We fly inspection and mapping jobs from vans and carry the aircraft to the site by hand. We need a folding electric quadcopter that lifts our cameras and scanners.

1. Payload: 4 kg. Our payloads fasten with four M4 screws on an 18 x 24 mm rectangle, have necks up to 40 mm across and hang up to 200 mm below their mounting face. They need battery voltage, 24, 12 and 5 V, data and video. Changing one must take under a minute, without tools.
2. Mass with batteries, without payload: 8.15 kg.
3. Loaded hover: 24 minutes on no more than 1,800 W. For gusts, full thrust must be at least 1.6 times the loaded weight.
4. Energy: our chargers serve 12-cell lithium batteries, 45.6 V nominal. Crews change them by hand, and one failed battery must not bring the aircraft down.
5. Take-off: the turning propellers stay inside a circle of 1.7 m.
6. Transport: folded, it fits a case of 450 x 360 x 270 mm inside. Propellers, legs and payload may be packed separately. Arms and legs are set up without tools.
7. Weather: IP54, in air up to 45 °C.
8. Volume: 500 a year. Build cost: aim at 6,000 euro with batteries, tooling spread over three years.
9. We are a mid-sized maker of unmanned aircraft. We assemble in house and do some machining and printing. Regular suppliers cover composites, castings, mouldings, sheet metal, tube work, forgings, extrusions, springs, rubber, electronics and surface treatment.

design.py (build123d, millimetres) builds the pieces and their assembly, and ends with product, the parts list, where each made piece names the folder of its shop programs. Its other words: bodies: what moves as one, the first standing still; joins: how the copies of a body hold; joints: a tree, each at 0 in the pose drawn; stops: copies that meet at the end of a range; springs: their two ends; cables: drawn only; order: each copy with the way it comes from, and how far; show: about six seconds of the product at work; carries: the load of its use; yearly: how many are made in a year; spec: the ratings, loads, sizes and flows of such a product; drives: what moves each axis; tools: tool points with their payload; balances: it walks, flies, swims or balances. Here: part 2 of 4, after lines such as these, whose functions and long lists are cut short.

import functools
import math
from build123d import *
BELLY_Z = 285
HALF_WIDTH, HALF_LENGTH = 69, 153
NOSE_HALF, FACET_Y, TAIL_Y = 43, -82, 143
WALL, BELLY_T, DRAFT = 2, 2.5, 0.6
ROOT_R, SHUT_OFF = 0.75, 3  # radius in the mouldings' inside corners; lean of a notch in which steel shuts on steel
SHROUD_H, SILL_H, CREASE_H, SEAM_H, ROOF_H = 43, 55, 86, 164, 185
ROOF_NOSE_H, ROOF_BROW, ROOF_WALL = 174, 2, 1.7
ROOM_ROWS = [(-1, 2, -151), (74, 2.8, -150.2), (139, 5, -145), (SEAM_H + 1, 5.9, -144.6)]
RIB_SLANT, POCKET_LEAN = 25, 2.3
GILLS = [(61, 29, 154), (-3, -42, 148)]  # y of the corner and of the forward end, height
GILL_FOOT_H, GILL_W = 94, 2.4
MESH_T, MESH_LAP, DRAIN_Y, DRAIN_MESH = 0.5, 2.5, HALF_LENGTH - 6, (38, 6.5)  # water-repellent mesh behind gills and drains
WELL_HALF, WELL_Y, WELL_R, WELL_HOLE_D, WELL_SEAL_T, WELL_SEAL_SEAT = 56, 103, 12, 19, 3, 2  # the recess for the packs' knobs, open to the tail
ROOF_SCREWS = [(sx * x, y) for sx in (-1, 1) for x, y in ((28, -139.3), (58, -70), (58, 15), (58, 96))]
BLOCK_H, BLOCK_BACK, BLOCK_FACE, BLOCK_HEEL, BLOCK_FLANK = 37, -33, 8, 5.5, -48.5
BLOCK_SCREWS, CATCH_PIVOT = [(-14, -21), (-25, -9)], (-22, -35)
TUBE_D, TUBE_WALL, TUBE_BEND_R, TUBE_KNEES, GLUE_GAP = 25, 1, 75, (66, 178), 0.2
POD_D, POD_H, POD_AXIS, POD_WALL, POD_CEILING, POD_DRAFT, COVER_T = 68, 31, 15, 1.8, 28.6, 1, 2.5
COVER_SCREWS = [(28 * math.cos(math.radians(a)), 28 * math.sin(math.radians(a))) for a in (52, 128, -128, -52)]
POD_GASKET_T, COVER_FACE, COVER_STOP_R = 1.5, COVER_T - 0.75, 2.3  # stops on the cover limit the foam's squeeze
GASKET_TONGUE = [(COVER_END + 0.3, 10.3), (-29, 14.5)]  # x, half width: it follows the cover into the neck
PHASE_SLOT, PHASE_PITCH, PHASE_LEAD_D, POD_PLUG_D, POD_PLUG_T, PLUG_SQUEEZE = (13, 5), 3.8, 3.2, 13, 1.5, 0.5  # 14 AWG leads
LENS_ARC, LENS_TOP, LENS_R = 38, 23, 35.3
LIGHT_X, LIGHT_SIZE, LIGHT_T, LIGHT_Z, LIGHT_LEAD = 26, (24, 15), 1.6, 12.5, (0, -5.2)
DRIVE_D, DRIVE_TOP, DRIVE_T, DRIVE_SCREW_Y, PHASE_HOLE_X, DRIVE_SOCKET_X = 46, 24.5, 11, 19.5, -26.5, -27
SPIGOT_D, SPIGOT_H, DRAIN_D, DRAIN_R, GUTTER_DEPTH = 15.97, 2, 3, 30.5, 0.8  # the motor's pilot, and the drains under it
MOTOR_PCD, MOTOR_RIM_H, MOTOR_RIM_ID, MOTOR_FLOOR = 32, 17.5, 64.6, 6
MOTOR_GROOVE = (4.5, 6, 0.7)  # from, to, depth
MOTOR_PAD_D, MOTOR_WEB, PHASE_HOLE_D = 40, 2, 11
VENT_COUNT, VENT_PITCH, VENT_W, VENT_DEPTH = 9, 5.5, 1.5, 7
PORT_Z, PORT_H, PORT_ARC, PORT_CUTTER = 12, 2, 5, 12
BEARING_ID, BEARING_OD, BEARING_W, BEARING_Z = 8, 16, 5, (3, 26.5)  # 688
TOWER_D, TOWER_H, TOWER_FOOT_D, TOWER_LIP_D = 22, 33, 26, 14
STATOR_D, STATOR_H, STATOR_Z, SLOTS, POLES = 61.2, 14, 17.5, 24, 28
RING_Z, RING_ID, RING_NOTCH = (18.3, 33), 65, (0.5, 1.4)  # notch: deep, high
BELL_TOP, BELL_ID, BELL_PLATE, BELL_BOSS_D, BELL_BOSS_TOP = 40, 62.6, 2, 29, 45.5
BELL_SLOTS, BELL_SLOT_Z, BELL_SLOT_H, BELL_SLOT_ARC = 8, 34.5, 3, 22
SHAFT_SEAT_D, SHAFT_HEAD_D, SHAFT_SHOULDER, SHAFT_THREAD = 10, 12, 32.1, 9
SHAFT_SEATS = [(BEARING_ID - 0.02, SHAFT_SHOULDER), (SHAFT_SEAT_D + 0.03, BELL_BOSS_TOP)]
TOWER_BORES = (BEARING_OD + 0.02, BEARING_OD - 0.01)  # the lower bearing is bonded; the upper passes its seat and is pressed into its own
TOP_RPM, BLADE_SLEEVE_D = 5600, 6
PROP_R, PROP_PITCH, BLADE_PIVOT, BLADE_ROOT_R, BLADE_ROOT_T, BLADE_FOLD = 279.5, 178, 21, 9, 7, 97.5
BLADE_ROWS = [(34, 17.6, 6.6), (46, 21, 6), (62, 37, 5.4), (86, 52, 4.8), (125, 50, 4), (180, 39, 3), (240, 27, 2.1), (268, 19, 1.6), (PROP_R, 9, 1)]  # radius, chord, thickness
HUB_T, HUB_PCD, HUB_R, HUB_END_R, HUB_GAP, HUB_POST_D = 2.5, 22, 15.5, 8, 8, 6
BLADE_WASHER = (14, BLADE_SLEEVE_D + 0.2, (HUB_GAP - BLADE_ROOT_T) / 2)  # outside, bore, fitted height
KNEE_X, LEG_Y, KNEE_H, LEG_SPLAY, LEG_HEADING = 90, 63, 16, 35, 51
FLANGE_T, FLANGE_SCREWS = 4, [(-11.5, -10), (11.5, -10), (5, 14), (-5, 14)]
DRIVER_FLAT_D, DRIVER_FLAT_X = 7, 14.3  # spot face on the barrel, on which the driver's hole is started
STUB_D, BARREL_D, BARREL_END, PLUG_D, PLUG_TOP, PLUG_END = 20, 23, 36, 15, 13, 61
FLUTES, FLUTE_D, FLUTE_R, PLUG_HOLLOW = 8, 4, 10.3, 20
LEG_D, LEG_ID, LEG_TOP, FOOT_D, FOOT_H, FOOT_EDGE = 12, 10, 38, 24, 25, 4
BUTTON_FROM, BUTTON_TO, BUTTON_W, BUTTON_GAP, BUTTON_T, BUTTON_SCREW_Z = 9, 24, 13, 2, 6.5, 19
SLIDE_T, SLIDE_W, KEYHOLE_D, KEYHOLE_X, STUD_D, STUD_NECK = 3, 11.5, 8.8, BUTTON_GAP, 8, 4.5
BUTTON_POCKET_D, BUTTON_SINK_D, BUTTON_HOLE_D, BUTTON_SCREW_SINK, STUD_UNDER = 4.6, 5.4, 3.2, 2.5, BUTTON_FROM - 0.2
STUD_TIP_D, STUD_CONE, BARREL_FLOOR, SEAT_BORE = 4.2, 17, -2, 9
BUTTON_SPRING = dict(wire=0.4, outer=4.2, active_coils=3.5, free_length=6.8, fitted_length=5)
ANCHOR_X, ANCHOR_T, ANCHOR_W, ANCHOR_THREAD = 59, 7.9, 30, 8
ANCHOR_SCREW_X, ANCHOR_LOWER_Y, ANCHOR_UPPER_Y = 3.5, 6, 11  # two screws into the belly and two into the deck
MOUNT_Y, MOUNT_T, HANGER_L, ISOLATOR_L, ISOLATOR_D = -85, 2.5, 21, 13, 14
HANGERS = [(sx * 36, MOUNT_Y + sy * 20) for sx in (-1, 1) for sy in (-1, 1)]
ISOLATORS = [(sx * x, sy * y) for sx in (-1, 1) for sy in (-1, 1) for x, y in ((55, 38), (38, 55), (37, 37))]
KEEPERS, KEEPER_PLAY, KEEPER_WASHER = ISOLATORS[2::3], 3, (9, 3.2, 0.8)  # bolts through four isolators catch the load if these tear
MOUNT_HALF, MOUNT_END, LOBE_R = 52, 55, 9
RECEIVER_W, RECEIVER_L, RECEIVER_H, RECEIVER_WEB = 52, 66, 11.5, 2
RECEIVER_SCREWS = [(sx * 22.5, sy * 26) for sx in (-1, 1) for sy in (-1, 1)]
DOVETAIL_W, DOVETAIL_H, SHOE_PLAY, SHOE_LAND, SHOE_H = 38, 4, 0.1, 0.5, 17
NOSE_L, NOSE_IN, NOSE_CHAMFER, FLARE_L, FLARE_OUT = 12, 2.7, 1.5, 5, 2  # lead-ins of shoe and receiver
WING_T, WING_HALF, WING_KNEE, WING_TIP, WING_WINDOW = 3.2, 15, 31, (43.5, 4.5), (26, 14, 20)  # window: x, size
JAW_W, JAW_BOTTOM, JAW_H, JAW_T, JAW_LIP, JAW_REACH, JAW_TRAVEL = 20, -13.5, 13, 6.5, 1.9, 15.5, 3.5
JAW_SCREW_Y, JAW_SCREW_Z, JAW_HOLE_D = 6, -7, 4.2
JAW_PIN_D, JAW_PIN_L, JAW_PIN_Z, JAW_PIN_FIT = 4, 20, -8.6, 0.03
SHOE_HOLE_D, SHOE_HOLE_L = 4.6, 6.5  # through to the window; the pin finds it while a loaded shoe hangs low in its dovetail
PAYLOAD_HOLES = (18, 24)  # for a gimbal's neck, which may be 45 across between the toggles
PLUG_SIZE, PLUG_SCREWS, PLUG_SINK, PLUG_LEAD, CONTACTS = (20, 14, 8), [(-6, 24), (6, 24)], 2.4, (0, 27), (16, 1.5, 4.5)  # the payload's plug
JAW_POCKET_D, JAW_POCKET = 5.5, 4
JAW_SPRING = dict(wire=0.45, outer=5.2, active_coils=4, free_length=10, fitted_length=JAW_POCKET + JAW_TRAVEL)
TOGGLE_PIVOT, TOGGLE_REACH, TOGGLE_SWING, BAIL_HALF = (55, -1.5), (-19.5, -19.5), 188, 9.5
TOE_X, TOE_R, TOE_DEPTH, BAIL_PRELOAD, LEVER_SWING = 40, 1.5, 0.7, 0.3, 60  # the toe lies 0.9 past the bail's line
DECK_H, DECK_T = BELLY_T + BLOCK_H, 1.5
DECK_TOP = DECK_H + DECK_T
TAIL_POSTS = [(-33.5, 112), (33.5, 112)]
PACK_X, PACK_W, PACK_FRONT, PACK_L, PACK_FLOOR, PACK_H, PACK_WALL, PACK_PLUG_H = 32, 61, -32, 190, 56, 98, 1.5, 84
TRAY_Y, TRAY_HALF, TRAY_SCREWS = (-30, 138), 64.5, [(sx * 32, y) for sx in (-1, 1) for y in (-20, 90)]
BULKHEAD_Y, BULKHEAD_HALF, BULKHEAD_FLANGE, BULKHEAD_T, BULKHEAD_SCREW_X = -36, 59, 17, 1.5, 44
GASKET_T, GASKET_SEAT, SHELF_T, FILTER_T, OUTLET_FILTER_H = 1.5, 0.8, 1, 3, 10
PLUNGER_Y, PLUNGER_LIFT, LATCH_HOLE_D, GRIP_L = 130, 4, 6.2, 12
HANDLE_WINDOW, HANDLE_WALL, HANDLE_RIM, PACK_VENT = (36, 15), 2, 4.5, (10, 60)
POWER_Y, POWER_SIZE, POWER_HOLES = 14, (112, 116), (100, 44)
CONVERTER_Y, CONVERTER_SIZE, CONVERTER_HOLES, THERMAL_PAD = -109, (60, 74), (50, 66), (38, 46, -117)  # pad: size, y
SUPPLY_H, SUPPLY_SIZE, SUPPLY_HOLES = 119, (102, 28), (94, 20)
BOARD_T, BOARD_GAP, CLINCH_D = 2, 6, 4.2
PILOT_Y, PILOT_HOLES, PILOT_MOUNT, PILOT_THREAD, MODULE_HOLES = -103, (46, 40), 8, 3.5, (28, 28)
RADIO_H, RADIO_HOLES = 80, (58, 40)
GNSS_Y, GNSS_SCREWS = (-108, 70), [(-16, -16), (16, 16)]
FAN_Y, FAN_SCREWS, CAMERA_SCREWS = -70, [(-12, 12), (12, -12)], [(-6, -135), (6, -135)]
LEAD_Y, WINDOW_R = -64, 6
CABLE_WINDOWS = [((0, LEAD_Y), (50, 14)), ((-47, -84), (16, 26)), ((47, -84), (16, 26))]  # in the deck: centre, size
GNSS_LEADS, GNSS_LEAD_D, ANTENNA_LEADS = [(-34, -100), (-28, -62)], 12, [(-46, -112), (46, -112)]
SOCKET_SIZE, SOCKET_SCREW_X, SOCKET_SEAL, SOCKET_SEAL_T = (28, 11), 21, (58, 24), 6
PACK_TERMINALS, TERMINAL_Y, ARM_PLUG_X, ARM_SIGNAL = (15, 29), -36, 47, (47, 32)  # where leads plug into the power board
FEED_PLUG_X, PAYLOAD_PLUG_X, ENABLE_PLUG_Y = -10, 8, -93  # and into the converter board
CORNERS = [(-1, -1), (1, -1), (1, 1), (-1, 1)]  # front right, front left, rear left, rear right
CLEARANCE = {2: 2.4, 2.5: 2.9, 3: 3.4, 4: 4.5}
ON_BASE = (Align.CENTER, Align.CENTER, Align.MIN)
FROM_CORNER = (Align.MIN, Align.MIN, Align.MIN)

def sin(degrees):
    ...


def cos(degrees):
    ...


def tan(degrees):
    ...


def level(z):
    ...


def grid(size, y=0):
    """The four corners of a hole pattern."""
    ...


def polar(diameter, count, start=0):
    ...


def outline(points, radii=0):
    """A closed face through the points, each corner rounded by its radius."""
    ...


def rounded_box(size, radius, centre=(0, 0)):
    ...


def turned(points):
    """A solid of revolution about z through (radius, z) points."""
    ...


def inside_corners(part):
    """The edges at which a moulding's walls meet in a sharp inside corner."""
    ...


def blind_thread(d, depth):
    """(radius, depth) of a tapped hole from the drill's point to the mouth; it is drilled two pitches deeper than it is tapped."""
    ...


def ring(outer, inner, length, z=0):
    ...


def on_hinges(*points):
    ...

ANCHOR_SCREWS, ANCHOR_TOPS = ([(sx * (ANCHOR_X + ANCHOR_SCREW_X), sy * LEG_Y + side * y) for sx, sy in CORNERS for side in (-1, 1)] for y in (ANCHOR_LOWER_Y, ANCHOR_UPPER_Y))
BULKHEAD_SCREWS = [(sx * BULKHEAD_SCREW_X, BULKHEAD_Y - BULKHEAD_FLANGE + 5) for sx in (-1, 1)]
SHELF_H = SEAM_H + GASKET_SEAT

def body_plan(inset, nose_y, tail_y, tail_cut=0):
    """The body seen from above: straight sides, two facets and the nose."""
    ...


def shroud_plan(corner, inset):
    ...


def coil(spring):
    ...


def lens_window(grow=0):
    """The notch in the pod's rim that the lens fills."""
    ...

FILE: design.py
@functools.cache
def make_lens():
    inner = POD_D / 2 - 1.2
    with BuildPart() as part:
        add(turned([(inner, COVER_T), (LENS_R - 0.4, COVER_T), (LENS_R - 0.1, LENS_TOP), (inner + 0.3, LENS_TOP)]))
        add(lens_window(-0.1), mode=Mode.INTERSECT)
        # Two ribs that carry the light board
        with Locations(*[(LIGHT_X + LIGHT_T, sy * (LIGHT_SIZE[0] / 2 - 1), LIGHT_Z) for sy in (-1, 1)]):
            Box(4.5, 1.4, LIGHT_SIZE[1] - 2, align=(Align.MIN, Align.CENTER, Align.CENTER))
    return part.part


# ---------------------------------------------------------------- Motor and propeller

VENT_ANGLES = [90 * group + VENT_PITCH * (k - VENT_COUNT // 2) for group in range(4) for k in range(VENT_COUNT)]
MOTOR_DRAINS = polar(2 * DRAIN_R, 4, -90)[:3]  # the phase leads' hole is the fourth
PORT_PATH_R = MOTOR_RIM_ID / 2 + PORT_CUTTER / 2 - 1
BELL_SLOT_PATH_R = BELL_ID / 2 + PORT_CUTTER / 2 - 1.5


def rim_slots(radius, arc, count, start):
    """Slots in a rim, as a disc cutter leaves them."""
    with BuildSketch() as sketch:
        for k in range(count):
            with BuildLine(mode=Mode.PRIVATE) as path:
                CenterArc((0, 0), radius, start + k * 360 / count - arc / 2, arc)
            SlotArc(path.wire(), PORT_CUTTER)
    return sketch.sketch


@functools.cache
def make_motor_base():
    r, (free, seat), lip, (low, high, deep) = POD_D / 2, [d / 2 for d in TOWER_BORES], BEARING_Z[1] + BEARING_W, MOTOR_GROOVE
    with BuildPart() as part:
        add(turned([(free + 0.3, 0), (r - 0.6, 0), (r, 0.6), (r, low), (r - deep, low), (r - deep, high), (r, high), (r, MOTOR_RIM_H), (TOWER_D / 2, MOTOR_RIM_H),
                    (TOWER_D / 2, TOWER_H - 0.5), (TOWER_D / 2 - 0.5, TOWER_H), (TOWER_LIP_D / 2, TOWER_H), (TOWER_LIP_D / 2, lip), (seat, lip), (seat, BEARING_Z[1]), (free, BEARING_Z[1] - 1), (free, 0.3)]))
        add([ring(MOTOR_RIM_ID, TOWER_FOOT_D, MOTOR_RIM_H, MOTOR_FLOOR), ring(MOTOR_RIM_ID, MOTOR_PAD_D, MOTOR_FLOOR, MOTOR_WEB)], mode=Mode.SUBTRACT)
        with BuildSketch(level(MOTOR_RIM_H - VENT_DEPTH)):
            with Locations(*[Rot(0, 0, angle) * Pos(r - 1, 0) for angle in VENT_ANGLES]):
                Rectangle(4, VENT_W)
        extrude(amount=VENT_DEPTH, mode=Mode.SUBTRACT)
        extrude(level(PORT_Z) * rim_slots(PORT_PATH_R, PORT_ARC, 4, 45), PORT_H, mode=Mode.SUBTRACT)
        with BuildSketch():
            with Locations(*polar(MOTOR_PCD, 4, 45)):
                Circle(2)
            with Locations((PHASE_HOLE_X, 0)):
                Circle(PHASE_HOLE_D / 2)
            with Locations(*MOTOR_DRAINS):
                Circle(DRAIN_D / 2)
        extrude(amount=MOTOR_FLOOR, mode=Mode.SUBTRACT)
    return part.part


@functools.cache
def make_motor_bell():
    r, spigot, bore = POD_D / 2, (RING_ID - 0.06) / 2, SHAFT_SEAT_D / 2
    low, under = RING_Z[1] - 1.6, BELL_TOP - BELL_PLATE
    with BuildPart() as part:
        add(turned([(bore, under), (BELL_ID / 2, under), (BELL_ID / 2, low), (spigot - 0.3, low), (spigot, low + 0.3), (spigot, RING_Z[1]), (r, RING_Z[1]), (r, BELL_TOP - 1), (r - 1, BELL_TOP),
                    (BELL_BOSS_D / 2, BELL_TOP), (BELL_BOSS_D / 2, BELL_BOSS_TOP - 0.4), (BELL_BOSS_D / 2 - 0.4, BELL_BOSS_TOP), (bore, BELL_BOSS_TOP)]))
        extrude(level(BELL_SLOT_Z) * rim_slots(BELL_SLOT_PATH_R, BELL_SLOT_ARC, BELL_SLOTS, 0), BELL_SLOT_H, mode=Mode.SUBTRACT)
        with Locations(*polar(HUB_PCD, 4, 45)):
            Hole(1.5)
    return part.part


def make_motor_shaft(stock=0):
    """Its head carries the thrust and centres the hub; stock is left on the seats for grinding."""
    free, seat = [d / 2 + stock for d, _ in SHAFT_SEATS]
    head, foot, top = SHAFT_HEAD_D / 2, BEARING_Z[0], BELL_BOSS_TOP + HUB_T - 0.5
    with BuildPart() as part:
        add(turned([*[(x, foot + depth) for x, depth in blind_thread(4, SHAFT_THREAD)], (free - 0.4, foot), (free, foot + 0.4), (free, SHAFT_SHOULDER),
                    (seat - 0.3, SHAFT_SHOULDER), (seat, SHAFT_SHOULDER + 0.6), (seat, BELL_BOSS_TOP), (head, BELL_BOSS_TOP), (head, top - 0.4), (head - 0.4, top), (0, top)]))
    return part.part


@functools.cache
def make_stator():
    """Core of insulated 0.2 electrical steel laminations, with 24 teeth."""
    with BuildPart() as part:
        with BuildSketch(level(STATOR_Z)):
            Circle(STATOR_D / 2)
            Circle(STATOR_D / 2 - 1.1, mode=Mode.SUBTRACT)
            with PolarLocations(STATOR_D / 2, SLOTS, 180 / SLOTS):
                Rectangle(4, 1.6, mode=Mode.SUBTRACT)
            with PolarLocations(25, SLOTS):
                Rectangle(10, 2.4)
            Circle(21)
            Circle(TOWER_D / 2 + 0.02, mode=Mode.SUBTRACT)
            with PolarLocations(15.8, 8):
                Circle(3, mode=Mode.SUBTRACT)
        extrude(amount=STATOR_H)
    return part.part


@functools.cache
def make_winding():
    """A coil on each tooth, joined by the star ring."""
    with BuildPart() as tooth_coil:
        with BuildSketch(Plane.YZ.offset(21.6)):
            with Locations((0, STATOR_Z + STATOR_H / 2)):
                RectangleRounded(5.4, STATOR_H + 5, 2.2)
                Rectangle(2.5, STATOR_H + 0.1, mode=Mode.SUBTRACT)
        extrude(amount=7.4)
    with BuildPart() as part:
        add(ring(46, 41, 1.6, STATOR_Z - 2.2))
        with PolarLocations(0, SLOTS):
            add(tooth_coil.part)
    return part.part


@functools.cache
def make_magnet_ring():
    """Steel yoke with 28 magnets of N38SH; its upper edge is notched under each slot of the bell."""
    with BuildPart() as part:
        add(ring(POD_D, RING_ID, RING_Z[1] - RING_Z[0], RING_Z[0]))
        with BuildSketch(level(RING_Z[0])):
            with PolarLocations(STATOR_D / 2 + 1.4, POLES):
                Rectangle(2, 5.4)
        extrude(amount=13)
        deep, high = RING_NOTCH
        notch = Plane.XZ * rounded_box((2 * deep, 2 * high), 0, (POD_D / 2, RING_Z[1]))
        for k in range(BELL_SLOTS):
            revolve(Rot(0, 0, k * 360 / BELL_SLOTS - BELL_SLOT_ARC * 0.75) * notch, Axis.Z, 1.5 * BELL_SLOT_ARC, mode=Mode.SUBTRACT)
    return part.part


def make_bearing_inner():
    with BuildPart() as part:
        add(ring(10.6, BEARING_ID, BEARING_W))
    return part.part


def make_bearing_outer():
    with BuildPart() as part:
        add(ring(BEARING_OD, 10.8, BEARING_W))
    return part.part


def make_bearing_spacer():
    """Between the outer rings."""
    with BuildPart() as part:
        add(ring(BEARING_OD - 0.1, 13.5, BEARING_Z[1] - BEARING_Z[0] - BEARING_W))
    return part.part


def hub_plan():
    with BuildSketch() as sketch:
        Circle(HUB_R)
        with Locations((-BLADE_PIVOT, 0), (BLADE_PIVOT, 0)):
            Circle(HUB_END_R)
        lean = math.degrees(math.acos((HUB_R - HUB_END_R) / BLADE_PIVOT))
        for side in (-1, 1):
            near, far = (side * HUB_R * cos(lean), HUB_R * sin(lean)), (side * (BLADE_PIVOT + HUB_END_R * cos(lean)), HUB_END_R * sin(lean))
            add(outline([near, far, (far[0], -far[1]), (near[0], -near[1])]))
        Circle(SHAFT_HEAD_D / 2 + 0.1, mode=Mode.SUBTRACT)
        with Locations(*polar(HUB_PCD, 4, 45)):
            Circle(1.6, mode=Mode.SUBTRACT)
        with Locations((-BLADE_PIVOT, 0), (BLADE_PIVOT, 0)):
            Circle(2.1, mode=Mode.SUBTRACT)
    return sketch.sketch


def make_hub_plate():
    with BuildPart() as part:
        extrude(hub_plan(), HUB_T)
    return part.part


def make_blade_wave_washer():
    """Drawn flat at its fitted height. It presses a blade's root up against the friction washer, the way the thrust does."""
    with BuildPart() as part:
        add(ring(*BLADE_WASHER))
    return part.part


def aerofoil(radius, chord, thickness):
    """A blade's section at a radius, twisted to the pitch; it is round and flat at the root."""
    blend = min((radius - BLADE_ROWS[0][0]) / 45, 1)
    twist = blend * math.degrees(math.atan(PROP_PITCH / (2 * math.pi * radius)))
    lead = chord * (0.5 - 0.18 * blend)
    stations = [(0, 0, 0), (0.04, 0.2, 0.22), (0.15, 0.41, 0.38), (0.35, 0.5, 0.48), (0.65, 0.36, 0.48), (0.9, 0.15, 0.33), (1, 0, 0)]  # along the chord, wing, root
    with BuildSketch(Plane.YZ.offset(radius - BLADE_PIVOT)) as sketch:
        with BuildLine():
            for side in (1, -1):
                points = [(lead - s * chord, side * thickness * (blend * wing + (1 - blend) * root) + blend * chord * 0.14 * s * (1 - s)) for s, wing, root in stations]
                Spline(*[(y * cos(twist) - z * sin(twist), y * sin(twist) + z * cos(twist)) for y, z in points])
        make_face()
    return sketch.sketch


@functools.cache
def make_ccw_blade():
    with BuildPart() as part:
        with BuildSketch():
            Circle(BLADE_ROOT_R)
            Rectangle(14, 2 * BLADE_ROOT_R, align=(Align.MIN, Align.CENTER))
            Circle((BLADE_SLEEVE_D + 0.1) / 2, mode=Mode.SUBTRACT)
        extrude(amount=BLADE_ROOT_T / 2, both=True)
        loft([aerofoil(*row) for row in BLADE_ROWS])
    return part.part


def make_cw_blade():
    with BuildPart() as part:
        mirror(make_ccw_blade(), Plane.XZ)
    return part.part


# ---------------------------------------------------------------- Legs

LEG_WAY = Vector(sin(LEG_SPLAY) * cos(LEG_HEADING), sin(LEG_SPLAY) * sin(LEG_HEADING), -cos(LEG_SPLAY))
BUTTON_WAY = LEG_WAY.cross(Vector(1, 0, 0)).normalized()
SOCKET_AXES = Plane((0, 0, 0), x_dir=BUTTON_WAY, z_dir=LEG_WAY)
FLANGE_PULL = BUTTON_WAY.cross(LEG_WAY)  # the flange's edge leans this way, square to the leg
LEG_L = (BELLY_Z + KNEE_H - FOOT_EDGE - (FOOT_D / 2 - FOOT_EDGE) * sin(LEG_SPLAY)) / cos(LEG_SPLAY) + FOOT_EDGE
FLANGE_BACK = HALF_WIDTH - KNEE_H * tan(DRAFT) - KNEE_X
FLANGE_PLANE = Plane((FLANGE_BACK, 0, 0), x_dir=(0, 1, 0), z_dir=(cos(DRAFT), 0, sin(DRAFT)))


def leg_frame(sx, sy):
    flip = lambda way: (sx * way.X, sy * way.Y, way.Z)
    return Plane((sx * KNEE_X, sy * LEG_Y, KNEE_H), x_dir=flip(BUTTON_WAY), z_dir=flip(LEG_WAY))


def flange_plan(grow):
    (_, low), (wide, _), (narrow, high), _ = FLANGE_SCREWS
    rim = 4.5 + grow
    half = [(wide + rim, low - rim), (wide + rim, low + 4), (STUB_D / 2 + rim - 3, 2), (narrow + rim + 0.5, high + rim)]
    return outline(half + [(-y, z) for y, z in half[::-1]], [4, 4, 6, 4, 4, 6, 4, 4])


def stub_core(grow=0):
    """The hollow of the stub, with a tongue that reaches over the barrel's bore."""
    axes = Plane((FLANGE_BACK + 5, 0, 0), x_dir=BUTTON_WAY, z_dir=FLANGE_PULL)
    with BuildPart() as part:
        add(axes * turned([(0, -9), (6.8 + grow, -9), (5.8 + grow, 4.5 + grow), (0, 4.5 + grow)]))
        with BuildSketch(Plane(axes.origin + FLANGE_PULL * 4 - LEG_WAY * 2.2, x_dir=BUTTON_WAY, z_dir=FLANGE_PULL)):
            SlotOverall(9.2 + 2 * grow, 4.6 + 2 * grow)
        extrude(amount=5.4 + grow, taper=3)
    return part.part


@functools.cache
def socket_casting():
    """Flange, stub and barrel about the knee, as they leave the die."""
    with BuildPart() as part:
        loft([Pos(FLANGE_PULL * rise) * (FLANGE_PLANE * flange_plan(rise * tan(2))) for rise in (0, FLANGE_T + 1)], ruled=True)
        dome = turned([(0, -1), (24, -1), (24, FLANGE_T - 0.8), (STUB_D / 2 + 1, FLANGE_T + 0.4), (0, FLANGE_T + 0.4)])
        add(Plane.YZ.offset(FLANGE_BACK) * dome, mode=Mode.INTERSECT)
        with BuildSketch(Plane.YZ):
            Circle(STUB_D / 2)
        extrude(amount=FLANGE_BACK + 2)
        with BuildSketch(Plane.XZ, mode=Mode.PRIVATE) as barrel:
            with BuildLine():
                Polyline((BARREL_D / 2, 0), (BARREL_D / 2, BARREL_END - 0.5), (BARREL_D / 2 - 0.5, BARREL_END), (0, BARREL_END), (0, -BARREL_D / 2))
                RadiusArc((0, -BARREL_D / 2), (BARREL_D / 2, 0), -BARREL_D / 2)
            make_face()
        revolve(SOCKET_AXES * barrel.sketch, Axis((0, 0, 0), LEG_WAY))
        # A flat under the button, the slot of its slide, and the cored stub
        with BuildSketch(Plane(BUTTON_WAY * (BARREL_D / 2 + 0.2), x_dir=LEG_WAY, z_dir=BUTTON_WAY)):
            with Locations(((BUTTON_FROM + BUTTON_TO) / 2 + 3, 0)):
                RectangleRounded(9, 7, 2)
        extrude(amount=-2, taper=-10)
        with BuildSketch(Plane((0, 0, 0), x_dir=LEG_WAY, z_dir=BUTTON_WAY)):
            with Locations((BUTTON_FROM + SLIDE_T / 2, 0)):
                Rectangle(SLIDE_T + 0.3, SLIDE_W + 0.3)
        extrude(amount=BARREL_D / 2 + 1, taper=-1.5, mode=Mode.SUBTRACT)
        add(stub_core(), mode=Mode.SUBTRACT)
    return part.part


@functools.cache
def make_leg_socket():
    """Rear left and front right."""
    with BuildPart() as part:
        add(socket_casting())
        add(SOCKET_AXES * turned([(0, -7), (PLUG_D / 2 - 0.25, -2.65), (PLUG_D / 2 - 0.25, BARREL_FLOOR), (PLUG_D / 2, BARREL_FLOOR), (PLUG_D / 2, BARREL_END), (0, BARREL_END)]), mode=Mode.SUBTRACT)
        with Locations(Plane.YZ.offset(FLANGE_BACK + FLANGE_T - 1)):
            with Locations(*FLANGE_SCREWS):
                Cylinder(CLEARANCE[3] / 2, 10, mode=Mode.SUBTRACT)
                Cylinder(3, 3, align=ON_BASE, mode=Mode.SUBTRACT)
            with Locations(FLANGE_SCREWS[1]):
                Cylinder(3, 50, align=ON_BASE, mode=Mode.SUBTRACT)  # the driver reaches this screw through the barrel
        with BuildSketch(Plane.YZ.offset(DRIVER_FLAT_X)):
            with Locations(FLANGE_SCREWS[1]):
                Circle(DRIVER_FLAT_D / 2)
        extrude(amount=BARREL_D, mode=Mode.SUBTRACT)
        with Locations(Plane(LEG_WAY * BUTTON_SCREW_Z, z_dir=BUTTON_WAY)):
            Cylinder(1, BARREL_D, align=ON_BASE, mode=Mode.SUBTRACT)
    return part.part


def make_mirrored_leg_socket():
    """Front left and rear right."""
    with BuildPart() as part:
        mirror(make_leg_socket(), Plane.XZ)
    return part.part


@functools.cache
def make_leg_plug():
    r, neck, stud, collar, bore = PLUG_D / 2 - 0.025, STUD_NECK / 2, STUD_D / 2, LEG_D / 2 + 2, (LEG_D + GLUE_GAP) / 2
    under, tip = STUD_UNDER, STUD_UNDER - 1 - (STUD_D - STUD_TIP_D) / 2 / tan(STUD_CONE)
    with BuildPart() as part:
        add(turned([(0, tip), (STUD_TIP_D / 2, tip), (stud, under - 1), (stud, under), (neck, under), (neck, PLUG_TOP), (r - 0.8, PLUG_TOP), (r, PLUG_TOP + 0.8), (r, BARREL_END),
                    (BARREL_D / 2 - 0.5, BARREL_END), (BARREL_D / 2 - 0.5, BARREL_END + 2), (collar, PLUG_END - 6), (collar, PLUG_END - 0.4), (collar - 0.4, PLUG_END), (bore, PLUG_END), (bore, LEG_TOP),
                    (LEG_ID / 2, LEG_TOP), (LEG_ID / 2, PLUG_HOLLOW), (0, PLUG_HOLLOW - 0.3 * LEG_ID)]))
        with BuildSketch(level(BARREL_END)):
            with PolarLocations(FLUTE_R + 2, FLUTES):
                SlotCenterToCenter(4, FLUTE_D)
        extrude(amount=PLUG_END - BARREL_END, mode=Mode.SUBTRACT)
    return part.part


def make_slide_seat():
    """Pressed into the barrel; the button's slide lies on it while the stud's cone pushes it aside."""
    r, top = PLUG_D / 2 + 0.04, BUTTON_FROM - 0.1
    with BuildPart() as part:
        add(turned([(SEAT_BORE / 2, BARREL_FLOOR), (r - 0.15, BARREL_FLOOR), (r, BARREL_FLOOR + 0.6), (r, top), (SEAT_BORE / 2, top)]))
    return part.part


def make_leg_tube():
    with BuildPart() as part:
        add(ring(LEG_D, LEG_ID, LEG_L - 7 - LEG_TOP))
    return part.part


def make_foot():
    """Its sole is at z = 0, and the leg enters from -z."""
    with BuildPart() as part:
        points = [(0, 0), (FOOT_D / 2, 0), (FOOT_D / 2, -FOOT_EDGE - 1), (LEG_D / 2 + 2, -FOOT_H + 4), (LEG_D / 2 + 2, -FOOT_H), (LEG_D / 2 + 0.05, -FOOT_H), (LEG_D / 2 + 0.05, -7), (0, -7)]
        revolve(Plane.XZ * outline(points, [0, FOOT_EDGE, 3, 10, 0.6, 0, 0, 0]), Axis.Z)
    return part.part


BUTTON_BACK = BARREL_D / 2 + 0.2 + BUTTON_GAP


def button_plan(slide):
    """The head, alone or with its slide."""
    half = [(BUTTON_BACK, BUTTON_W / 2), (BUTTON_BACK + BUTTON_T, BUTTON_W / 2)]
    radii = [0, 1]
    if slide:
        half, radii = [(KEYHOLE_X - SLIDE_W / 2, SLIDE_W / 2), (BUTTON_BACK - 3, SLIDE_W / 2), *half], [SLIDE_W / 2 - 0.25, 0, *radii]
    return outline(half + [(x, -y) for x, y in half[::-1]], radii + radii[::-1])


@functools.cache
def make_leg_button():
    """The head shows; its slide holds the plug's stud in a keyhole."""
    with BuildPart() as part:
        extrude(level(BUTTON_FROM) * button_plan(False), BUTTON_TO - BUTTON_FROM)
        extrude(level(BUTTON_FROM) * button_plan(True), SLIDE_T)
        with Locations((KEYHOLE_X, 0)):
            Hole(KEYHOLE_D / 2)
        with Locations(Plane.YZ.offset(BUTTON_BACK + BUTTON_T)):
            with Locations((0, BUTTON_SCREW_Z)):
                CounterBoreHole(BUTTON_HOLE_D / 2, BUTTON_SINK_D / 2, BUTTON_SCREW_SINK, BUTTON_T)
        with BuildSketch(Plane.YZ.offset(BUTTON_BACK)):
            with Locations((0, BUTTON_SCREW_Z)):
                Circle(BUTTON_POCKET_D / 2)
        extrude(amount=BUTTON_SPRING["fitted_length"] - BUTTON_GAP, mode=Mode.SUBTRACT)
    return part.part


def make_button_spring():
    with BuildPart() as part:
        add(coil(BUTTON_SPRING))
    return part.part


@functools.cache
def make_leg_anchor():
    """Ties a leg's socket to deck and belly; its face follows the shell's draft."""
    with BuildPart() as part:
        extrude(Plane.XZ * outline([(0, 0), (ANCHOR_T, 0), (ANCHOR_T - BLOCK_H * tan(DRAFT), BLOCK_H), (0, BLOCK_H)]), ANCHOR_W / 2, both=True)
        with Locations(Plane.YZ):
            with Locations(*[(y, KNEE_H + z - BELLY_T) for y, z in FLANGE_SCREWS]):
                Hole(1.5)
        for y, z, into in ((ANCHOR_LOWER_Y, 0, 1), (ANCHOR_UPPER_Y, BLOCK_H, -1)):
            with Locations(*[Plane((ANCHOR_SCREW_X, side * y, z), z_dir=(0, 0, into)) for side in (-1, 1)]):
                add(turned([(0, 0), *blind_thread(3, ANCHOR_THREAD)]), mode=Mode.SUBTRACT)
    return part.part


# ---------------------------------------------------------------- Payload mount

UPPER_PLATE_H = -HANGER_L - MOUNT_T
LOWER_PLATE_H = UPPER_PLATE_H - ISOLATOR_L - MOUNT_T
TOGGLE_SCREWS = [(sx * 46, sy * 5) for sx in (-1, 1) for sy in (-1, 1)]
PAYLOAD_SOCKET_SCREWS = [(-12, RECEIVER_L / 2 + 6), (12, RECEIVER_L / 2 + 6)]


def mount_plan():
    """Both plates: four lobes of three isolators each."""
    far, near = ISOLATORS[-3]
    rim, neck = far + LOBE_R, near - LOBE_R
    lobe = [(MOUNT_HALF, neck - 8), (rim, neck), (rim, near + 5), (near + 5, rim), (neck, rim), (neck - 8, MOUNT_END)]
    half = lobe + [(-x, y) for x, y in lobe[::-1]]
    return outline(half + [(-x, -y) for x, y in half], 8)


def upper_plate_plan():
    with BuildSketch() as sketch:
        add(mount_plan())
        RectangleRounded(46, 96, 8, mode=Mode.SUBTRACT)
        with Locations((-37, 0), (37, 0)):
            RectangleRounded(16, 24, 5, mode=Mode.SUBTRACT)
        with Locations(*ISOLATORS):
            Circle(4, mode=Mode.SUBTRACT)
        with Locations(*[(x, y - MOUNT_Y) for x, y in HANGERS]):
            Circle(CLEARANCE[3] / 2, mode=Mode.SUBTRACT)
    return sketch.sketch


def lower_plate_plan():
    with BuildSketch() as sketch:
        add(mount_plan())
        with Locations((0, -43)):
            RectangleRounded(42, 14, 5, mode=Mode.SUBTRACT)
        RectangleRounded(32, 56, 6, mode=Mode.SUBTRACT)
        with Locations((-35, 0), (35, 0)):
            RectangleRounded(11, 49, 4, mode=Mode.SUBTRACT)
        with Locations(*ISOLATORS):
            Circle(4, mode=Mode.SUBTRACT)
        with Locations((0, PAYLOAD_SOCKET_SCREWS[0][1])):
            RectangleRounded(16, 9, 2, mode=Mode.SUBTRACT)  # the leads plug into the socket through it
        with Locations(*RECEIVER_SCREWS):
            Circle(CLEARANCE[3] / 2, mode=Mode.SUBTRACT)
        with Locations(*TOGGLE_SCREWS, *PAYLOAD_SOCKET_SCREWS):
            Circle(CLEARANCE[2.5] / 2, mode=Mode.SUBTRACT)
    return sketch.sketch


def make_upper_plate():
    with BuildPart() as part:
        extrude(upper_plate_plan(), MOUNT_T)
    return part.part


def make_lower_plate():
    with BuildPart() as part:
        extrude(lower_plate_plan(), MOUNT_T)
    return part.part


@functools.cache
def make_isolator():
    """A hollow silicone bellows that is buttoned into both plates."""
    r, top = ISOLATOR_D / 2, ISOLATOR_L
    half = [(2, -MOUNT_T - 1.5), (6, -MOUNT_T - 1.5), (6, -MOUNT_T), (4, -MOUNT_T), (4, 0), (6, 0), (6, 1.2), (5, 2), (r, top / 2 - 1.8)]
    with BuildPart() as part:
        add(turned(half + [(x, top - z) for x, z in half[::-1]] + [(2, top - 2), (r - 2, top / 2), (2, 2)]))
    return part.part


def make_keeper_bush():
    """Centres a keeper bolt in the upper neck of an isolator; its flange stands on z = 0."""
    with BuildPart() as part:
        add([ring(KEEPER_WASHER[0], 3, KEEPER_WASHER[2]), ring(4.2, 3, 4, -4)])
    return part.part


def dovetail():
    """The receiver's channel across the slide; z = 0 is the top of the receiver."""
    half = [(THROAT, -RECEIVER_H), (THROAT, DOVETAIL_ROOT), (DOVETAIL_W / 2, -RECEIVER_WEB)]
    return outline(half + [(-x, z) for x, z in half[::-1]])


THROAT, DOVETAIL_ROOT = DOVETAIL_W / 2 - DOVETAIL_H, -RECEIVER_WEB - DOVETAIL_H

SHOE_TOP, SHOE_NECK, SHOE_EDGE, WING_TOP = -RECEIVER_WEB - SHOE_PLAY, THROAT - SHOE_PLAY, DOVETAIL_W / 2 - SHOE_PLAY - SHOE_LAND, WING_T - SHOE_H
NOSE_Y, NOSE_ANGLE = RECEIVER_L / 2 - NOSE_L, math.degrees(math.atan2(NOSE_IN, NOSE_L))
FLARE_Y, FLARE_ANGLE = FLARE_L - RECEIVER_L / 2, math.degrees(math.atan2(FLARE_OUT, FLARE_L))
RECEIVER_WINDOWS = [rounded_box((24, 22), 5.5, (0, sy * 14)) for sy in (-1, 1)]
SHOE_WINDOWS = [rounded_box((18, 14), 4), rounded_box((20, 12), 4, (0, -23.5))]
WING_WINDOWS = [rounded_box(WING_WINDOW[1:], 4, (sx * WING_WINDOW[0], 0)) for sx in (-1, 1)]
PLUG_FLOOR, PLUG_POCKET = SHOE_TOP - PLUG_SIZE[2], rounded_box((PLUG_SIZE[0] + 0.2, PLUG_SIZE[1] + 4), 3.2, (0, RECEIVER_L / 2 - PLUG_SIZE[1] / 2 + 1.9))
CONTACTS_Z, TOE_Z = PLUG_FLOOR + 1.1, TOE_DEPTH - TOE_R - SHOE_H
JAW_SCREWS, JAW_FACE = [(sy * JAW_SCREW_Y, JAW_SCREW_Z) for sy in (-1, 1)], -RECEIVER_W / 2 - JAW_T


@functools.cache
def make_receiver():
    """Its mouth is flared; the jaw's pin runs in the whole thickness of one wall."""
    with BuildPart() as flare:
        extrude(Plane.XZ * Pos(-DOVETAIL_W / 2, 0) * dovetail(), 2 * FLARE_L, both=True)
        split(bisect_by=Plane.YZ.offset(-2 * DOVETAIL_H))
    mouth = Pos(DOVETAIL_W / 2, FLARE_Y) * Rot(0, 0, FLARE_ANGLE) * flare.part
    with BuildPart() as part:
        extrude(rounded_box((RECEIVER_W, RECEIVER_L), 3), -RECEIVER_H)
        extrude(Plane.XZ * dovetail(), RECEIVER_L / 2, both=True, mode=Mode.SUBTRACT)
        add([mouth, mouth.mirror(Plane.YZ)], mode=Mode.SUBTRACT)
        extrude(RECEIVER_WINDOWS, -RECEIVER_H, mode=Mode.SUBTRACT)
        with Locations(*RECEIVER_SCREWS):
            Hole(1.5)
        with Locations(Plane.YZ.offset(-RECEIVER_W / 2)):
            with Locations(*JAW_SCREWS):
                add(turned([(0, 0), *blind_thread(3, 7)]), mode=Mode.SUBTRACT)
            with Locations((0, JAW_PIN_Z)):
                Cylinder((JAW_PIN_D + JAW_PIN_FIT) / 2, RECEIVER_W / 2, align=ON_BASE, mode=Mode.SUBTRACT)
    return part.part


def shoe_plan(wings=True):
    """A rail with a tapered nose, and a wing to each side for the toggles."""
    wing = [(SHOE_EDGE, WING_HALF), (WING_KNEE, WING_HALF), WING_TIP] * wings
    half = [(SHOE_EDGE, -RECEIVER_L / 2), *[(x, -y) for x, y in wing], *wing[::-1], (SHOE_EDGE, NOSE_Y), (SHOE_EDGE - NOSE_IN, RECEIVER_L / 2)]
    radii = [1, *[5.2, 4, 2, 2, 4, 5.2] * wings, 0, 1]
    return outline(half + [(-x, y) for x, y in half[::-1]], radii + radii[::-1])


def nose_chamfer():
    with BuildPart() as part:
        y = RECEIVER_L / 2
        extrude(Plane.YZ * outline([(y - NOSE_CHAMFER - 1, SHOE_TOP + 1), (y + 1, SHOE_TOP - NOSE_CHAMFER - 1), (y + 1, SHOE_TOP + 1)]), DOVETAIL_W / 2, both=True)
    return part.part


@functools.cache
def make_payload_shoe():
    """The plate that a payload is screwed to, with four M4 holes. Its nose finds the receiver, pushes the jaw's pin aside and carries the plug."""
    run = SHOE_EDGE - SHOE_NECK
    with BuildPart() as side:
        extrude(Plane.XZ * outline([(0, WING_TOP), (0, DOVETAIL_ROOT), (run, DOVETAIL_ROOT + run), (run, 0), (40, 0), (40, WING_TOP)]), RECEIVER_L, both=True)
    sides = [Pos(SHOE_NECK, 0) * side.part, Pos(SHOE_NECK, NOSE_Y) * Rot(0, 0, NOSE_ANGLE) * side.part]
    with BuildPart() as part:
        extrude(level(-SHOE_H) * shoe_plan(), SHOE_H + SHOE_TOP)
        for cut in (*sides, *[cut.mirror(Plane.YZ) for cut in sides], nose_chamfer()):
            add(cut, mode=Mode.SUBTRACT)
        extrude(SHOE_WINDOWS + WING_WINDOWS, -SHOE_H, mode=Mode.SUBTRACT)
        extrude(PLUG_POCKET, PLUG_FLOOR, mode=Mode.SUBTRACT)
        for points, diameter in ((grid(PAYLOAD_HOLES), 4), (PLUG_SCREWS, 2.5), ([PLUG_LEAD], 6)):
            with Locations(*points):
                Hole(diameter / 2)
        with BuildSketch(Plane.XZ):
            with Locations((-TOE_X, TOE_Z), (TOE_X, TOE_Z)):
                Circle(TOE_R)
        extrude(amount=WING_HALF, both=True, mode=Mode.SUBTRACT)
        with Locations(Plane((-SHOE_NECK, 0, JAW_PIN_Z), z_dir=(1, 0, 0))):
            Cylinder(SHOE_HOLE_D / 2, SHOE_HOLE_L, align=ON_BASE, mode=Mode.SUBTRACT)
    return part.part


def jaw_plan():
    return outline([(JAW_FACE, -JAW_W / 2), (-JAW_REACH, -JAW_W / 2), (-JAW_REACH, JAW_W / 2), (JAW_FACE, JAW_W / 2)], [0, 2.2, 2.2, 0])


@functools.cache
def make_payload_jaw():
    """An angle on the receiver's side; the pin that is pressed into it drops into a hole in the shoe."""
    with BuildPart() as part:
        extrude(level(JAW_BOTTOM) * jaw_plan(), JAW_H)
        with Locations((-RECEIVER_W / 2, -JAW_W, JAW_BOTTOM + JAW_LIP)):
            Box(RECEIVER_W, 2 * JAW_W, JAW_H, align=FROM_CORNER, mode=Mode.SUBTRACT)
        with Locations(Plane((JAW_FACE, 0, 0), x_dir=(0, -1, 0), z_dir=(-1, 0, 0))):
            with Locations(*JAW_SCREWS):
                CounterBoreHole(JAW_HOLE_D / 2, JAW_POCKET_D / 2, JAW_POCKET, JAW_T)
            with Locations((0, JAW_PIN_Z)):
                Hole((JAW_PIN_D - JAW_PIN_FIT) / 2, JAW_T)
    return part.part


def make_jaw_spring():
    with BuildPart() as part:
        add(coil(JAW_SPRING))
    return part.part


def make_toggle_base():
    """Bought toggle latch, about its pivot, which runs along y."""
    x, z = TOGGLE_PIVOT
    with BuildPart() as part:
        with Locations((42.5 - x, -BAIL_HALF + 1.2, z)):
            Box(x - 42.5, 2 * BAIL_HALF - 2.4, -2 * z, align=FROM_CORNER)
        with BuildSketch(Plane.XZ):
            Circle(2.4)
        extrude(amount=BAIL_HALF - 1.2, both=True)
        with Locations(Plane.XZ):
            Hole(0.85)
        with Locations(*[(sx - x, sy) for sx, sy in TOGGLE_SCREWS[2:]]):
            Hole(1.25)
    return part.part


def make_toggle_bail():
    """Spring wire, drawn free: the shut lever stretches it."""
    x, z = [reach * (1 - BAIL_PRELOAD / math.hypot(*TOGGLE_REACH)) for reach in TOGGLE_REACH]
    with BuildPart() as part:
        with BuildLine() as wire:
            FilletPolyline((0, -BAIL_HALF, 0), (0, BAIL_HALF, 0), (x, BAIL_HALF, z), (x, -BAIL_HALF, z), radius=1.1, close=True)
        with BuildSketch(Plane.XZ):
            Circle(0.8)
        sweep(path=wire.wire())
    return part.part


def make_toggle_lever():
    """Drawn shut: its toe stands in the wing's groove, past the bail's line, and its back stops on the wing."""
    (x, z), toe, back = TOGGLE_REACH, (TOE_X - TOGGLE_PIVOT[0], TOE_Z - TOGGLE_PIVOT[1]), -SHOE_H - TOGGLE_PIVOT[1]
    points = [(x - 12, z + 1), (x - 4, back), (x - 1, back), (x + 1.5, toe[1]), toe, (toe[0] + 1, toe[1] - 0.9), (x + 3.5, z - 3), (x - 3, z - 4), (x - 12, z - 2)]
    with BuildPart() as part:
        with BuildSketch(Plane.XZ):
            add(outline(points, [1, 1, 1, 1, 0, 0, 1, 1, 1]))
            with Locations(toe):
                Circle(TOE_R - 0.02)
        extrude(amount=BAIL_HALF - 1.2, both=True)
        with BuildSketch(level(z - 6)):
            with Locations((x - 1, 0)):
                RectangleRounded(9, 26, 3)
        extrude(amount=3.5)
        with Locations(Plane.XZ):
            with Locations((x, z)):
                Hole(0.85)
    return part.part


# ---------------------------------------------------------------- Inside the airframe

DECK_CLEAR = on_hinges(*BLOCK_SCREWS) + ANCHOR_TOPS + HANGERS + TAIL_POSTS + TRAY_SCREWS + BULKHEAD_SCREWS
BOARD_POSTS = grid(POWER_HOLES, POWER_Y) + grid(CONVERTER_HOLES, CONVERTER_Y)
DECK_NUTS = BOARD_POSTS + grid(PILOT_HOLES, PILOT_Y)
GNSS_HOLES = [(x, centre + y) for centre in GNSS_Y for x, y in GNSS_SCREWS]
FAN_HOLES = [(x, FAN_Y + y) for x, y in FAN_SCREWS]
SOCKET_H = PACK_FLOOR + PACK_PLUG_H + SOCKET_SIZE[1] / 2
SOCKET_HOLES = [(sx * PACK_X + side * SOCKET_SCREW_X, SOCKET_H) for sx in (-1, 1) for side in (-1, 1)]
BULKHEAD_FRONT = BULKHEAD_Y - BULKHEAD_T


def deck_plan():
    """It spreads the heat of the power board and the payload's converters into the fan's air. Carbon in the original"""
    inset, under_ceiling = WALL + 0.8, WALL + 0.5 + ROOT_R
    with BuildSketch() as sketch:
        add([body_plan(inset, inset - HALF_LENGTH, HALF_LENGTH - under_ceiling), *[shroud_plan(corner, under_ceiling) for corner in CORNERS]])
        for centres, size in (([(0, 32)], (48, 108)), ([(0, 121)], (44, 42)), ([(-42, 62), (42, 62)], (20, 34)),
                              *[([centre], size) for centre, size in CABLE_WINDOWS]):
            with Locations(*centres):
                RectangleRounded(*size, WINDOW_R, mode=Mode.SUBTRACT)
        with Locations(*ANTENNA_LEADS):
            Circle(4.5, mode=Mode.SUBTRACT)
        with Locations(*DECK_CLEAR, *on_hinges(CATCH_PIVOT)):
            Circle(CLEARANCE[3] / 2, mode=Mode.SUBTRACT)
        with Locations(*on_hinges((0, 0))):
            Circle(CLEARANCE[4] / 2, mode=Mode.SUBTRACT)
    return sketch.sketch


@functools.cache
def make_deck():
    with BuildPart() as part:
        extrude(deck_plan(), DECK_T)
        with Locations(*DECK_NUTS):
            Hole(CLINCH_D / 2)
    return part.part


def shelf_plan():
    """Ground plane of the satellite antennas, and ceiling of the pack bay."""
    inset = ROOF_WALL + 0.5
    with BuildSketch() as sketch:
        add(body_plan(inset, inset - HALF_LENGTH - 1, HALF_LENGTH - inset, 5))
        for points, diameter in ((ROOF_SCREWS + BULKHEAD_SCREWS, CLEARANCE[3]), (GNSS_HOLES + FAN_HOLES + CAMERA_SCREWS, CLEARANCE[2.5]), ([(0, FAN_Y)], 27), (GNSS_LEADS, GNSS_LEAD_D),
                                 ([(sx * PACK_X, PLUNGER_Y) for sx in (-1, 1)], 8.4)):
            with Locations(*points):
                Circle(diameter / 2, mode=Mode.SUBTRACT)
    return sketch.sketch


def make_shelf():
    with BuildPart() as part:
        extrude(shelf_plan(), SHELF_T)
    return part.part


def roof_gasket_plan():
    """Closed-cell foam, soft enough for the thin shelf to press it between the screws."""
    with BuildSketch() as sketch:
        add(body_plan(2.3, 1.5 - HALF_LENGTH, TAIL_Y - 10))
        add(body_plan(5.6, ROOM_ROWS[-1][2] - 0.2, TAIL_Y), mode=Mode.SUBTRACT)
    return sketch.sketch


def make_roof_gasket():
    with BuildPart() as part:
        extrude(roof_gasket_plan(), GASKET_T)
    return part.part


def well_seal_plan():
    """Closed-cell foam between shelf and roof, round a plunger; the roof squeezes it by a third."""
    with BuildSketch() as sketch:
        Circle(WELL_HOLE_D / 2 + 4.5)
        Circle(WELL_HOLE_D / 2 + 0.5, mode=Mode.SUBTRACT)
    return sketch.sketch


def make_well_seal():
    with BuildPart() as part:
        extrude(well_seal_plan(), WELL_SEAL_T)
    return part.part


def gill_frame(sx):
    """On the inside of a side wall; the sketch's x is the airframe's y, and its y the height. The mesh is the same piece on both sides."""
    (low, near, _), (high, far, _) = ROOM_ROWS[1:3]
    lean = math.degrees(math.atan2(far - near, high - low))
    plane = Plane((sx * (HALF_WIDTH - near + low * tan(lean)), 0, 0), x_dir=(0, 1, 0), z_dir=(cos(lean), 0, sx * sin(lean)))
    return plane.offset(-MESH_T) if sx > 0 else plane


def gill_mesh_plan():
    (rear, _, top), (corner, front, lower) = GILLS
    foot, run = GILL_FOOT_H - MESH_LAP, (top - GILL_FOOT_H) * tan(RIB_SLANT)
    return outline([(rear + 2 * MESH_LAP, top + MESH_LAP), (front - MESH_LAP, lower + 2 * MESH_LAP), (front - MESH_LAP, foot), (rear + MESH_LAP - run, foot)], 3)


def make_gill_mesh():
    with BuildPart() as part:
        extrude(gill_mesh_plan(), MESH_T)
    return part.part


def drain_mesh_plan():
    return rounded_box(DRAIN_MESH, 2)


def make_drain_mesh():
    with BuildPart() as part:
        extrude(drain_mesh_plan(), MESH_T)
    return part.part


def pod_gasket_plan():
    """Closed-cell foam, soft enough for the thin cover to press it all round."""
    with BuildSketch() as sketch:
        Circle(POD_D / 2 - 0.4)
        add(outline(GASKET_TONGUE + [(x, -half) for x, half in GASKET_TONGUE[::-1]]))
        Circle(24.6, mode=Mode.SUBTRACT)
        with Locations(*COVER_SCREWS):
            Circle(COVER_STOP_R + 0.1, mode=Mode.SUBTRACT)
    return sketch.sketch


def make_pod_gasket():
    with BuildPart() as part:
        extrude(pod_gasket_plan(), POD_GASKET_T)
    return part.part


def phase_grommet_plan():
    """Shuts the pod's ceiling round the three phase leads."""
    with BuildSketch() as sketch:
        SlotOverall(*[size + PLUG_SQUEEZE for size in PHASE_SLOT], rotation=90)
        with GridLocations(0, PHASE_PITCH, 1, 3):
            Circle(PHASE_LEAD_D / 2 - 0.15, mode=Mode.SUBTRACT)
    return sketch.sketch


def make_phase_grommet():
    with BuildPart() as part:
        extrude(phase_grommet_plan(), POD_PLUG_T)
    return part.part


def pod_plug_plan():
    """Shuts the pod's ceiling under the motor's bearings."""
    with BuildSketch() as sketch:
        Circle((POD_PLUG_D + PLUG_SQUEEZE) / 2)
    return sketch.sketch


def make_pod_plug():
    with BuildPart() as part:
        extrude(pod_plug_plan(), POD_PLUG_T)
    return part.part


def socket_seal_plan():
    """Closed-cell foam round a pack's socket; the pack squeezes it by a third, and is held against its plunger by it."""
    with BuildSketch() as sketch:
        RectangleRounded(*SOCKET_SEAL, 4)
        Rectangle(*SOCKET_SIZE, mode=Mode.SUBTRACT)
        with GridLocations(2 * SOCKET_SCREW_X, 0, 2, 1):
            Circle(3.2, mode=Mode.SUBTRACT)
    return sketch.sketch


def make_socket_seal():
    with BuildPart() as part:
        extrude(socket_seal_plan(), SOCKET_SEAL_T)
    return part.part


def intake_frame(sx):
    """On the inside of a facet, with z into the body at +x and out of it at -x; the filter is the same piece on both sides."""
    (low, near, _), (high, far, _) = ROOM_ROWS[1:3]
    slant = math.degrees(math.atan2(HALF_WIDTH - NOSE_HALF, HALF_LENGTH + FACET_Y))
    lean = math.degrees(math.atan2(far - near, high - low))
    inward = Vector(-sx * cos(slant) * cos(lean), sin(slant) * cos(lean), -sin(lean))
    origin = Vector(sx * HALF_WIDTH, FACET_Y, low) + Vector(-sx * cos(slant), sin(slant), 0) * near
    plane = Plane(origin, x_dir=(-sx * sin(slant), -cos(slant), 0), z_dir=inward * sx)
    return plane if sx > 0 else plane.offset(-FILTER_T)


def intake_filter_plan():
    return outline([(5.5, 20), (65.5, 13.5), (62, 75), (5.5, 85)], 3)


def make_intake_filter():
    with BuildPart() as part:
        extrude(intake_filter_plan(), FILTER_T)
    return part.part


def outlet_filter_plan():
    return outline([(61, 102), (66.4, 102), (66.4, 132), (63.4, 144), (58, 144), (61, 132)], 1)


def make_outlet_filter():
    with BuildPart() as part:
        extrude(outlet_filter_plan(), OUTLET_FILTER_H)
    return part.part


@functools.cache
def make_pack_tray():
    """A floor on ribs, with lips that guide both packs; it stands on the deck."""
    (front, rear), top, lip = TRAY_Y, PACK_FLOOR - DECK_TOP, PACK_X + PACK_W / 2 + 0.4
    middle, length = (front + rear) / 2, rear - front
    with BuildPart() as part:
        with BuildSketch(level(top)):
            with Locations((0, middle)):
                RectangleRounded(2 * TRAY_HALF, length, 3)
            with Locations(*[(sx * PACK_X, y) for sx in (-1, 1) for y in (10, 62, 118)]):
                RectangleRounded(30, 30, 6, mode=Mode.SUBTRACT)
        extrude(amount=-1.8)
        with BuildSketch(level(top - 1.8)):
            with Locations(*[(x, middle) for x in (-56, -9, 9, 56)]):
                Rectangle(1.6, length - 4)
            with Locations(*[(0, y) for y in (-20, 43, 90)]):
                Rectangle(112, 1.6)
            with Locations(*TRAY_SCREWS):
                Circle(3.2)
        extrude(amount=1.8 - top, taper=0.8)
        with BuildSketch(level(top)):
            with Locations((0, middle)):
                SlotOverall(length - 4, 2.8, rotation=90)
            with Locations((-lip, middle), (lip, middle)):
                SlotOverall(length - 8, 1.6, rotation=90)
        extrude(amount=8, taper=1)
        fillet(inside_corners(part.part), ROOT_R)
        with Locations(*TRAY_SCREWS):
            Cone(1.25, 1.1, top, align=ON_BASE, mode=Mode.SUBTRACT)
    return part.part


def bulkhead_windows():
    """For the packs' sockets."""
    return [rounded_box([size + 0.6 for size in SOCKET_SIZE], 1, (sx * PACK_X, SOCKET_H)) for sx in (-1, 1)]


@functools.cache
def make_bulkhead():
    """A channel between deck and shelf that parts the avionics from the pack bay, carries sockets and supply board, and cools the radio."""
    t, tip, low, high = BULKHEAD_T, BULKHEAD_Y - BULKHEAD_FLANGE, DECK_TOP, SHELF_H
    section = [(tip, low), (BULKHEAD_Y, low), (BULKHEAD_Y, high), (tip, high), (tip, high - t), (BULKHEAD_FRONT, high - t), (BULKHEAD_FRONT, low + t), (tip, low + t)]
    with BuildPart() as part:
        extrude(Plane.YZ * outline(section, [0, 2 * t, 2 * t, 0, 0, t, t, 0]), BULKHEAD_HALF, both=True)
        with BuildSketch(Plane.XZ.offset(-BULKHEAD_Y)):
            add(bulkhead_windows())
            with Locations(*SOCKET_HOLES, *grid(RADIO_HOLES, RADIO_H), *grid(SUPPLY_HOLES, SUPPLY_H)):
                Circle(CLINCH_D / 2)
        extrude(amount=t, mode=Mode.SUBTRACT)
        with Locations(*BULKHEAD_SCREWS):
            Hole(CLINCH_D / 2)
    return part.part


def pack_form(wall, top):
    """The pack's tub, from the middle of its front lower edge."""
    with BuildPart() as part:
        for z in (wall, top):
            inset = wall + (PACK_H - PACK_WALL - z) * tan(DRAFT)
            with BuildSketch(level(z)):
                with Locations((0, PACK_L / 2)):
                    RectangleRounded(PACK_W - 2 * inset, PACK_L - 2 * inset, 5 - wall)
        loft(ruled=True)
        fillet(edges().group_by(Axis.Z)[0], ROOT_R + PACK_WALL - wall)
    return part.part


def notch_half(height):
    return SOCKET_SIZE[0] / 2 + 0.05 + (height - PACK_PLUG_H) * tan(SHUT_OFF)


def plug_notch():
    """The plug is bedded in it with sealant, which fills the wedge at each side."""
    with BuildPart() as part:
        with BuildSketch(level(PACK_PLUG_H)):
            Rectangle(2 * notch_half(PACK_PLUG_H), 5)
        extrude(amount=PACK_H - PACK_PLUG_H, taper=-SHUT_OFF)
    return part.part


@functools.cache
def make_pack_case():
    with BuildPart() as part:
        add(pack_form(0, PACK_H - PACK_WALL))
        add([pack_form(PACK_WALL, PACK_H), plug_notch()], mode=Mode.SUBTRACT)
    return part.part


def handle_plan(width):
    """A loop for two fingers behind the pack."""
    across, deep = HANDLE_WINDOW
    with BuildSketch() as sketch:
        with Locations((0, PACK_L)):
            RectangleRounded(across + 2 * width, 2 * (deep + width), 7 + width)
            RectangleRounded(across, 2 * deep, 7, mode=Mode.SUBTRACT)
        with Locations((0, PACK_L - 1.2)):
            Rectangle(PACK_W, 2 * deep, align=(Align.CENTER, Align.MAX), mode=Mode.SUBTRACT)
    return sketch.sketch


@functools.cache
def make_pack_lid():
    """With two guide ribs, the plunger's ramp and socket, a vent, and a hollow grip with a handle at the tail; z = 0 is its underside."""
    rise, keeper, grip = SEAM_H - 0.3 - PACK_FLOOR - PACK_H, PLUNGER_Y - PACK_FRONT, PACK_L - 0.3 - GRIP_L / 2
    with BuildPart() as envelope:
        with BuildSketch(level(PACK_WALL)) as plan:
            with Locations((0, PACK_L / 2)):
                RectangleRounded(PACK_W, PACK_L, 5)
            add(handle_plan(HANDLE_RIM))
        extrude(amount=-PACK_WALL)
        extrude(plan.sketch, rise + 1, taper=1)
    with BuildPart() as part:
        Box(2 * PACK_W, 3 * PACK_L, PACK_WALL, align=ON_BASE)
        extrude(level(PACK_WALL) * handle_plan(HANDLE_WALL), rise - 1, dir=(0, 0, 1), taper=1)
        with BuildSketch(level(PACK_WALL)):
            with Locations((0, grip)):
                RectangleRounded(PACK_W - 0.6, GRIP_L, 4.7)
            with Locations((-19, 95), (19, 95)):
                SlotOverall(150, 1.4, rotation=90)
        extrude(amount=rise, taper=1)
        with Locations((0, keeper, PACK_WALL)):
            Cone(LATCH_HOLE_D / 2 + 1.6, LATCH_HOLE_D / 2 + 1.5, 4.5, align=ON_BASE)
        fillet(inside_corners(part.part).filter_by_position(Axis.Z, 0, PACK_WALL + rise / 2), ROOT_R)
        add(envelope.part, mode=Mode.INTERSECT)
        with Locations(PACK_VENT):
            Hole(2)
        extrude(Plane.YZ * outline([(keeper - 24, PACK_WALL), (keeper - 4, PACK_WALL), (keeper - 4, PACK_WALL + 4.5)]), 0.7, both=True)
        with Locations((0, keeper, PACK_WALL)):
            Cone(LATCH_HOLE_D / 2, LATCH_HOLE_D / 2 + 0.05, 4.5, align=ON_BASE, mode=Mode.SUBTRACT)
        with BuildSketch():
            with Locations((0, grip)):
                RectangleRounded(PACK_W - 0.6 - 2 * PACK_WALL, GRIP_L - 2 * PACK_WALL, 3.2)
        extrude(amount=rise, taper=1, mode=Mode.SUBTRACT)
        fillet(inside_corners(part.part).filter_by_position(Axis.Z, rise - 0.1, rise + 0.1), ROOT_R)
        # A tab that shuts the case's notch over the plug, and tongues that locate it in the case
        with BuildSketch():
            with Locations((0, PACK_WALL / 2)):
                Rectangle(2 * notch_half(PACK_PLUG_H + SOCKET_SIZE[1]) - 0.1, PACK_WALL)
        extrude(amount=PACK_PLUG_H + SOCKET_SIZE[1] + PACK_WALL + 0.05 - PACK_H)
        with BuildSketch():
            with Locations(*[(sx * (PACK_W / 2 - PACK_WALL - 0.7), 88) for sx in (-1, 1)]):
                SlotOverall(164, 1.2, rotation=90)
        extrude(amount=-2)
    return part.part


def board(size, holes, radius, thickness=BOARD_T):
    with BuildPart() as part:
        with BuildSketch():
            RectangleRounded(*size, radius)
            if holes:
                with Locations(*grid(holes)):
                    Circle(1.6, mode=Mode.SUBTRACT)
        extrude(amount=thickness)
    return part.part


def make_power_board():
    with BuildPart() as part:
        add(board(POWER_SIZE, POWER_HOLES, 3))
        with Locations(*[(sx * x, TERMINAL_Y - POWER_Y) for sx in (-1, 1) for x in PACK_TERMINALS]):
            Hole(2.15)  # under the M4 terminals
    return part.part


def make_converter_board():
    with BuildPart() as part:
        add(board(CONVERTER_SIZE, CONVERTER_HOLES, 3))
        with Locations((-PAYLOAD_PLUG_X, CONVERTER_SIZE[1] / 2 - 4.58)):
            Hole(1.5)  # for the peg of the Micro-Fit 3.0 header
    return part.part


def make_supply_board():
    with BuildPart() as part:
        add(board(SUPPLY_SIZE, SUPPLY_HOLES, 3))
    return part.part


def make_light_board():
    with BuildPart() as part:
        add(board(LIGHT_SIZE, None, 1, LIGHT_T))
    return part.part


# ---------------------------------------------------------------- Bought units


def cased_unit(size, holes=(), diameter=2.5, depth=6, radius=3):
    """A plain case standing on z = 0, with holes from below."""
    with BuildPart() as part:
        with BuildSketch():
            RectangleRounded(*size[:2], radius)
        extrude(amount=size[2])
        if holes:
            with Locations(*holes):
                Cylinder(diameter / 2, depth, align=ON_BASE, mode=Mode.SUBTRACT)
    return part.part
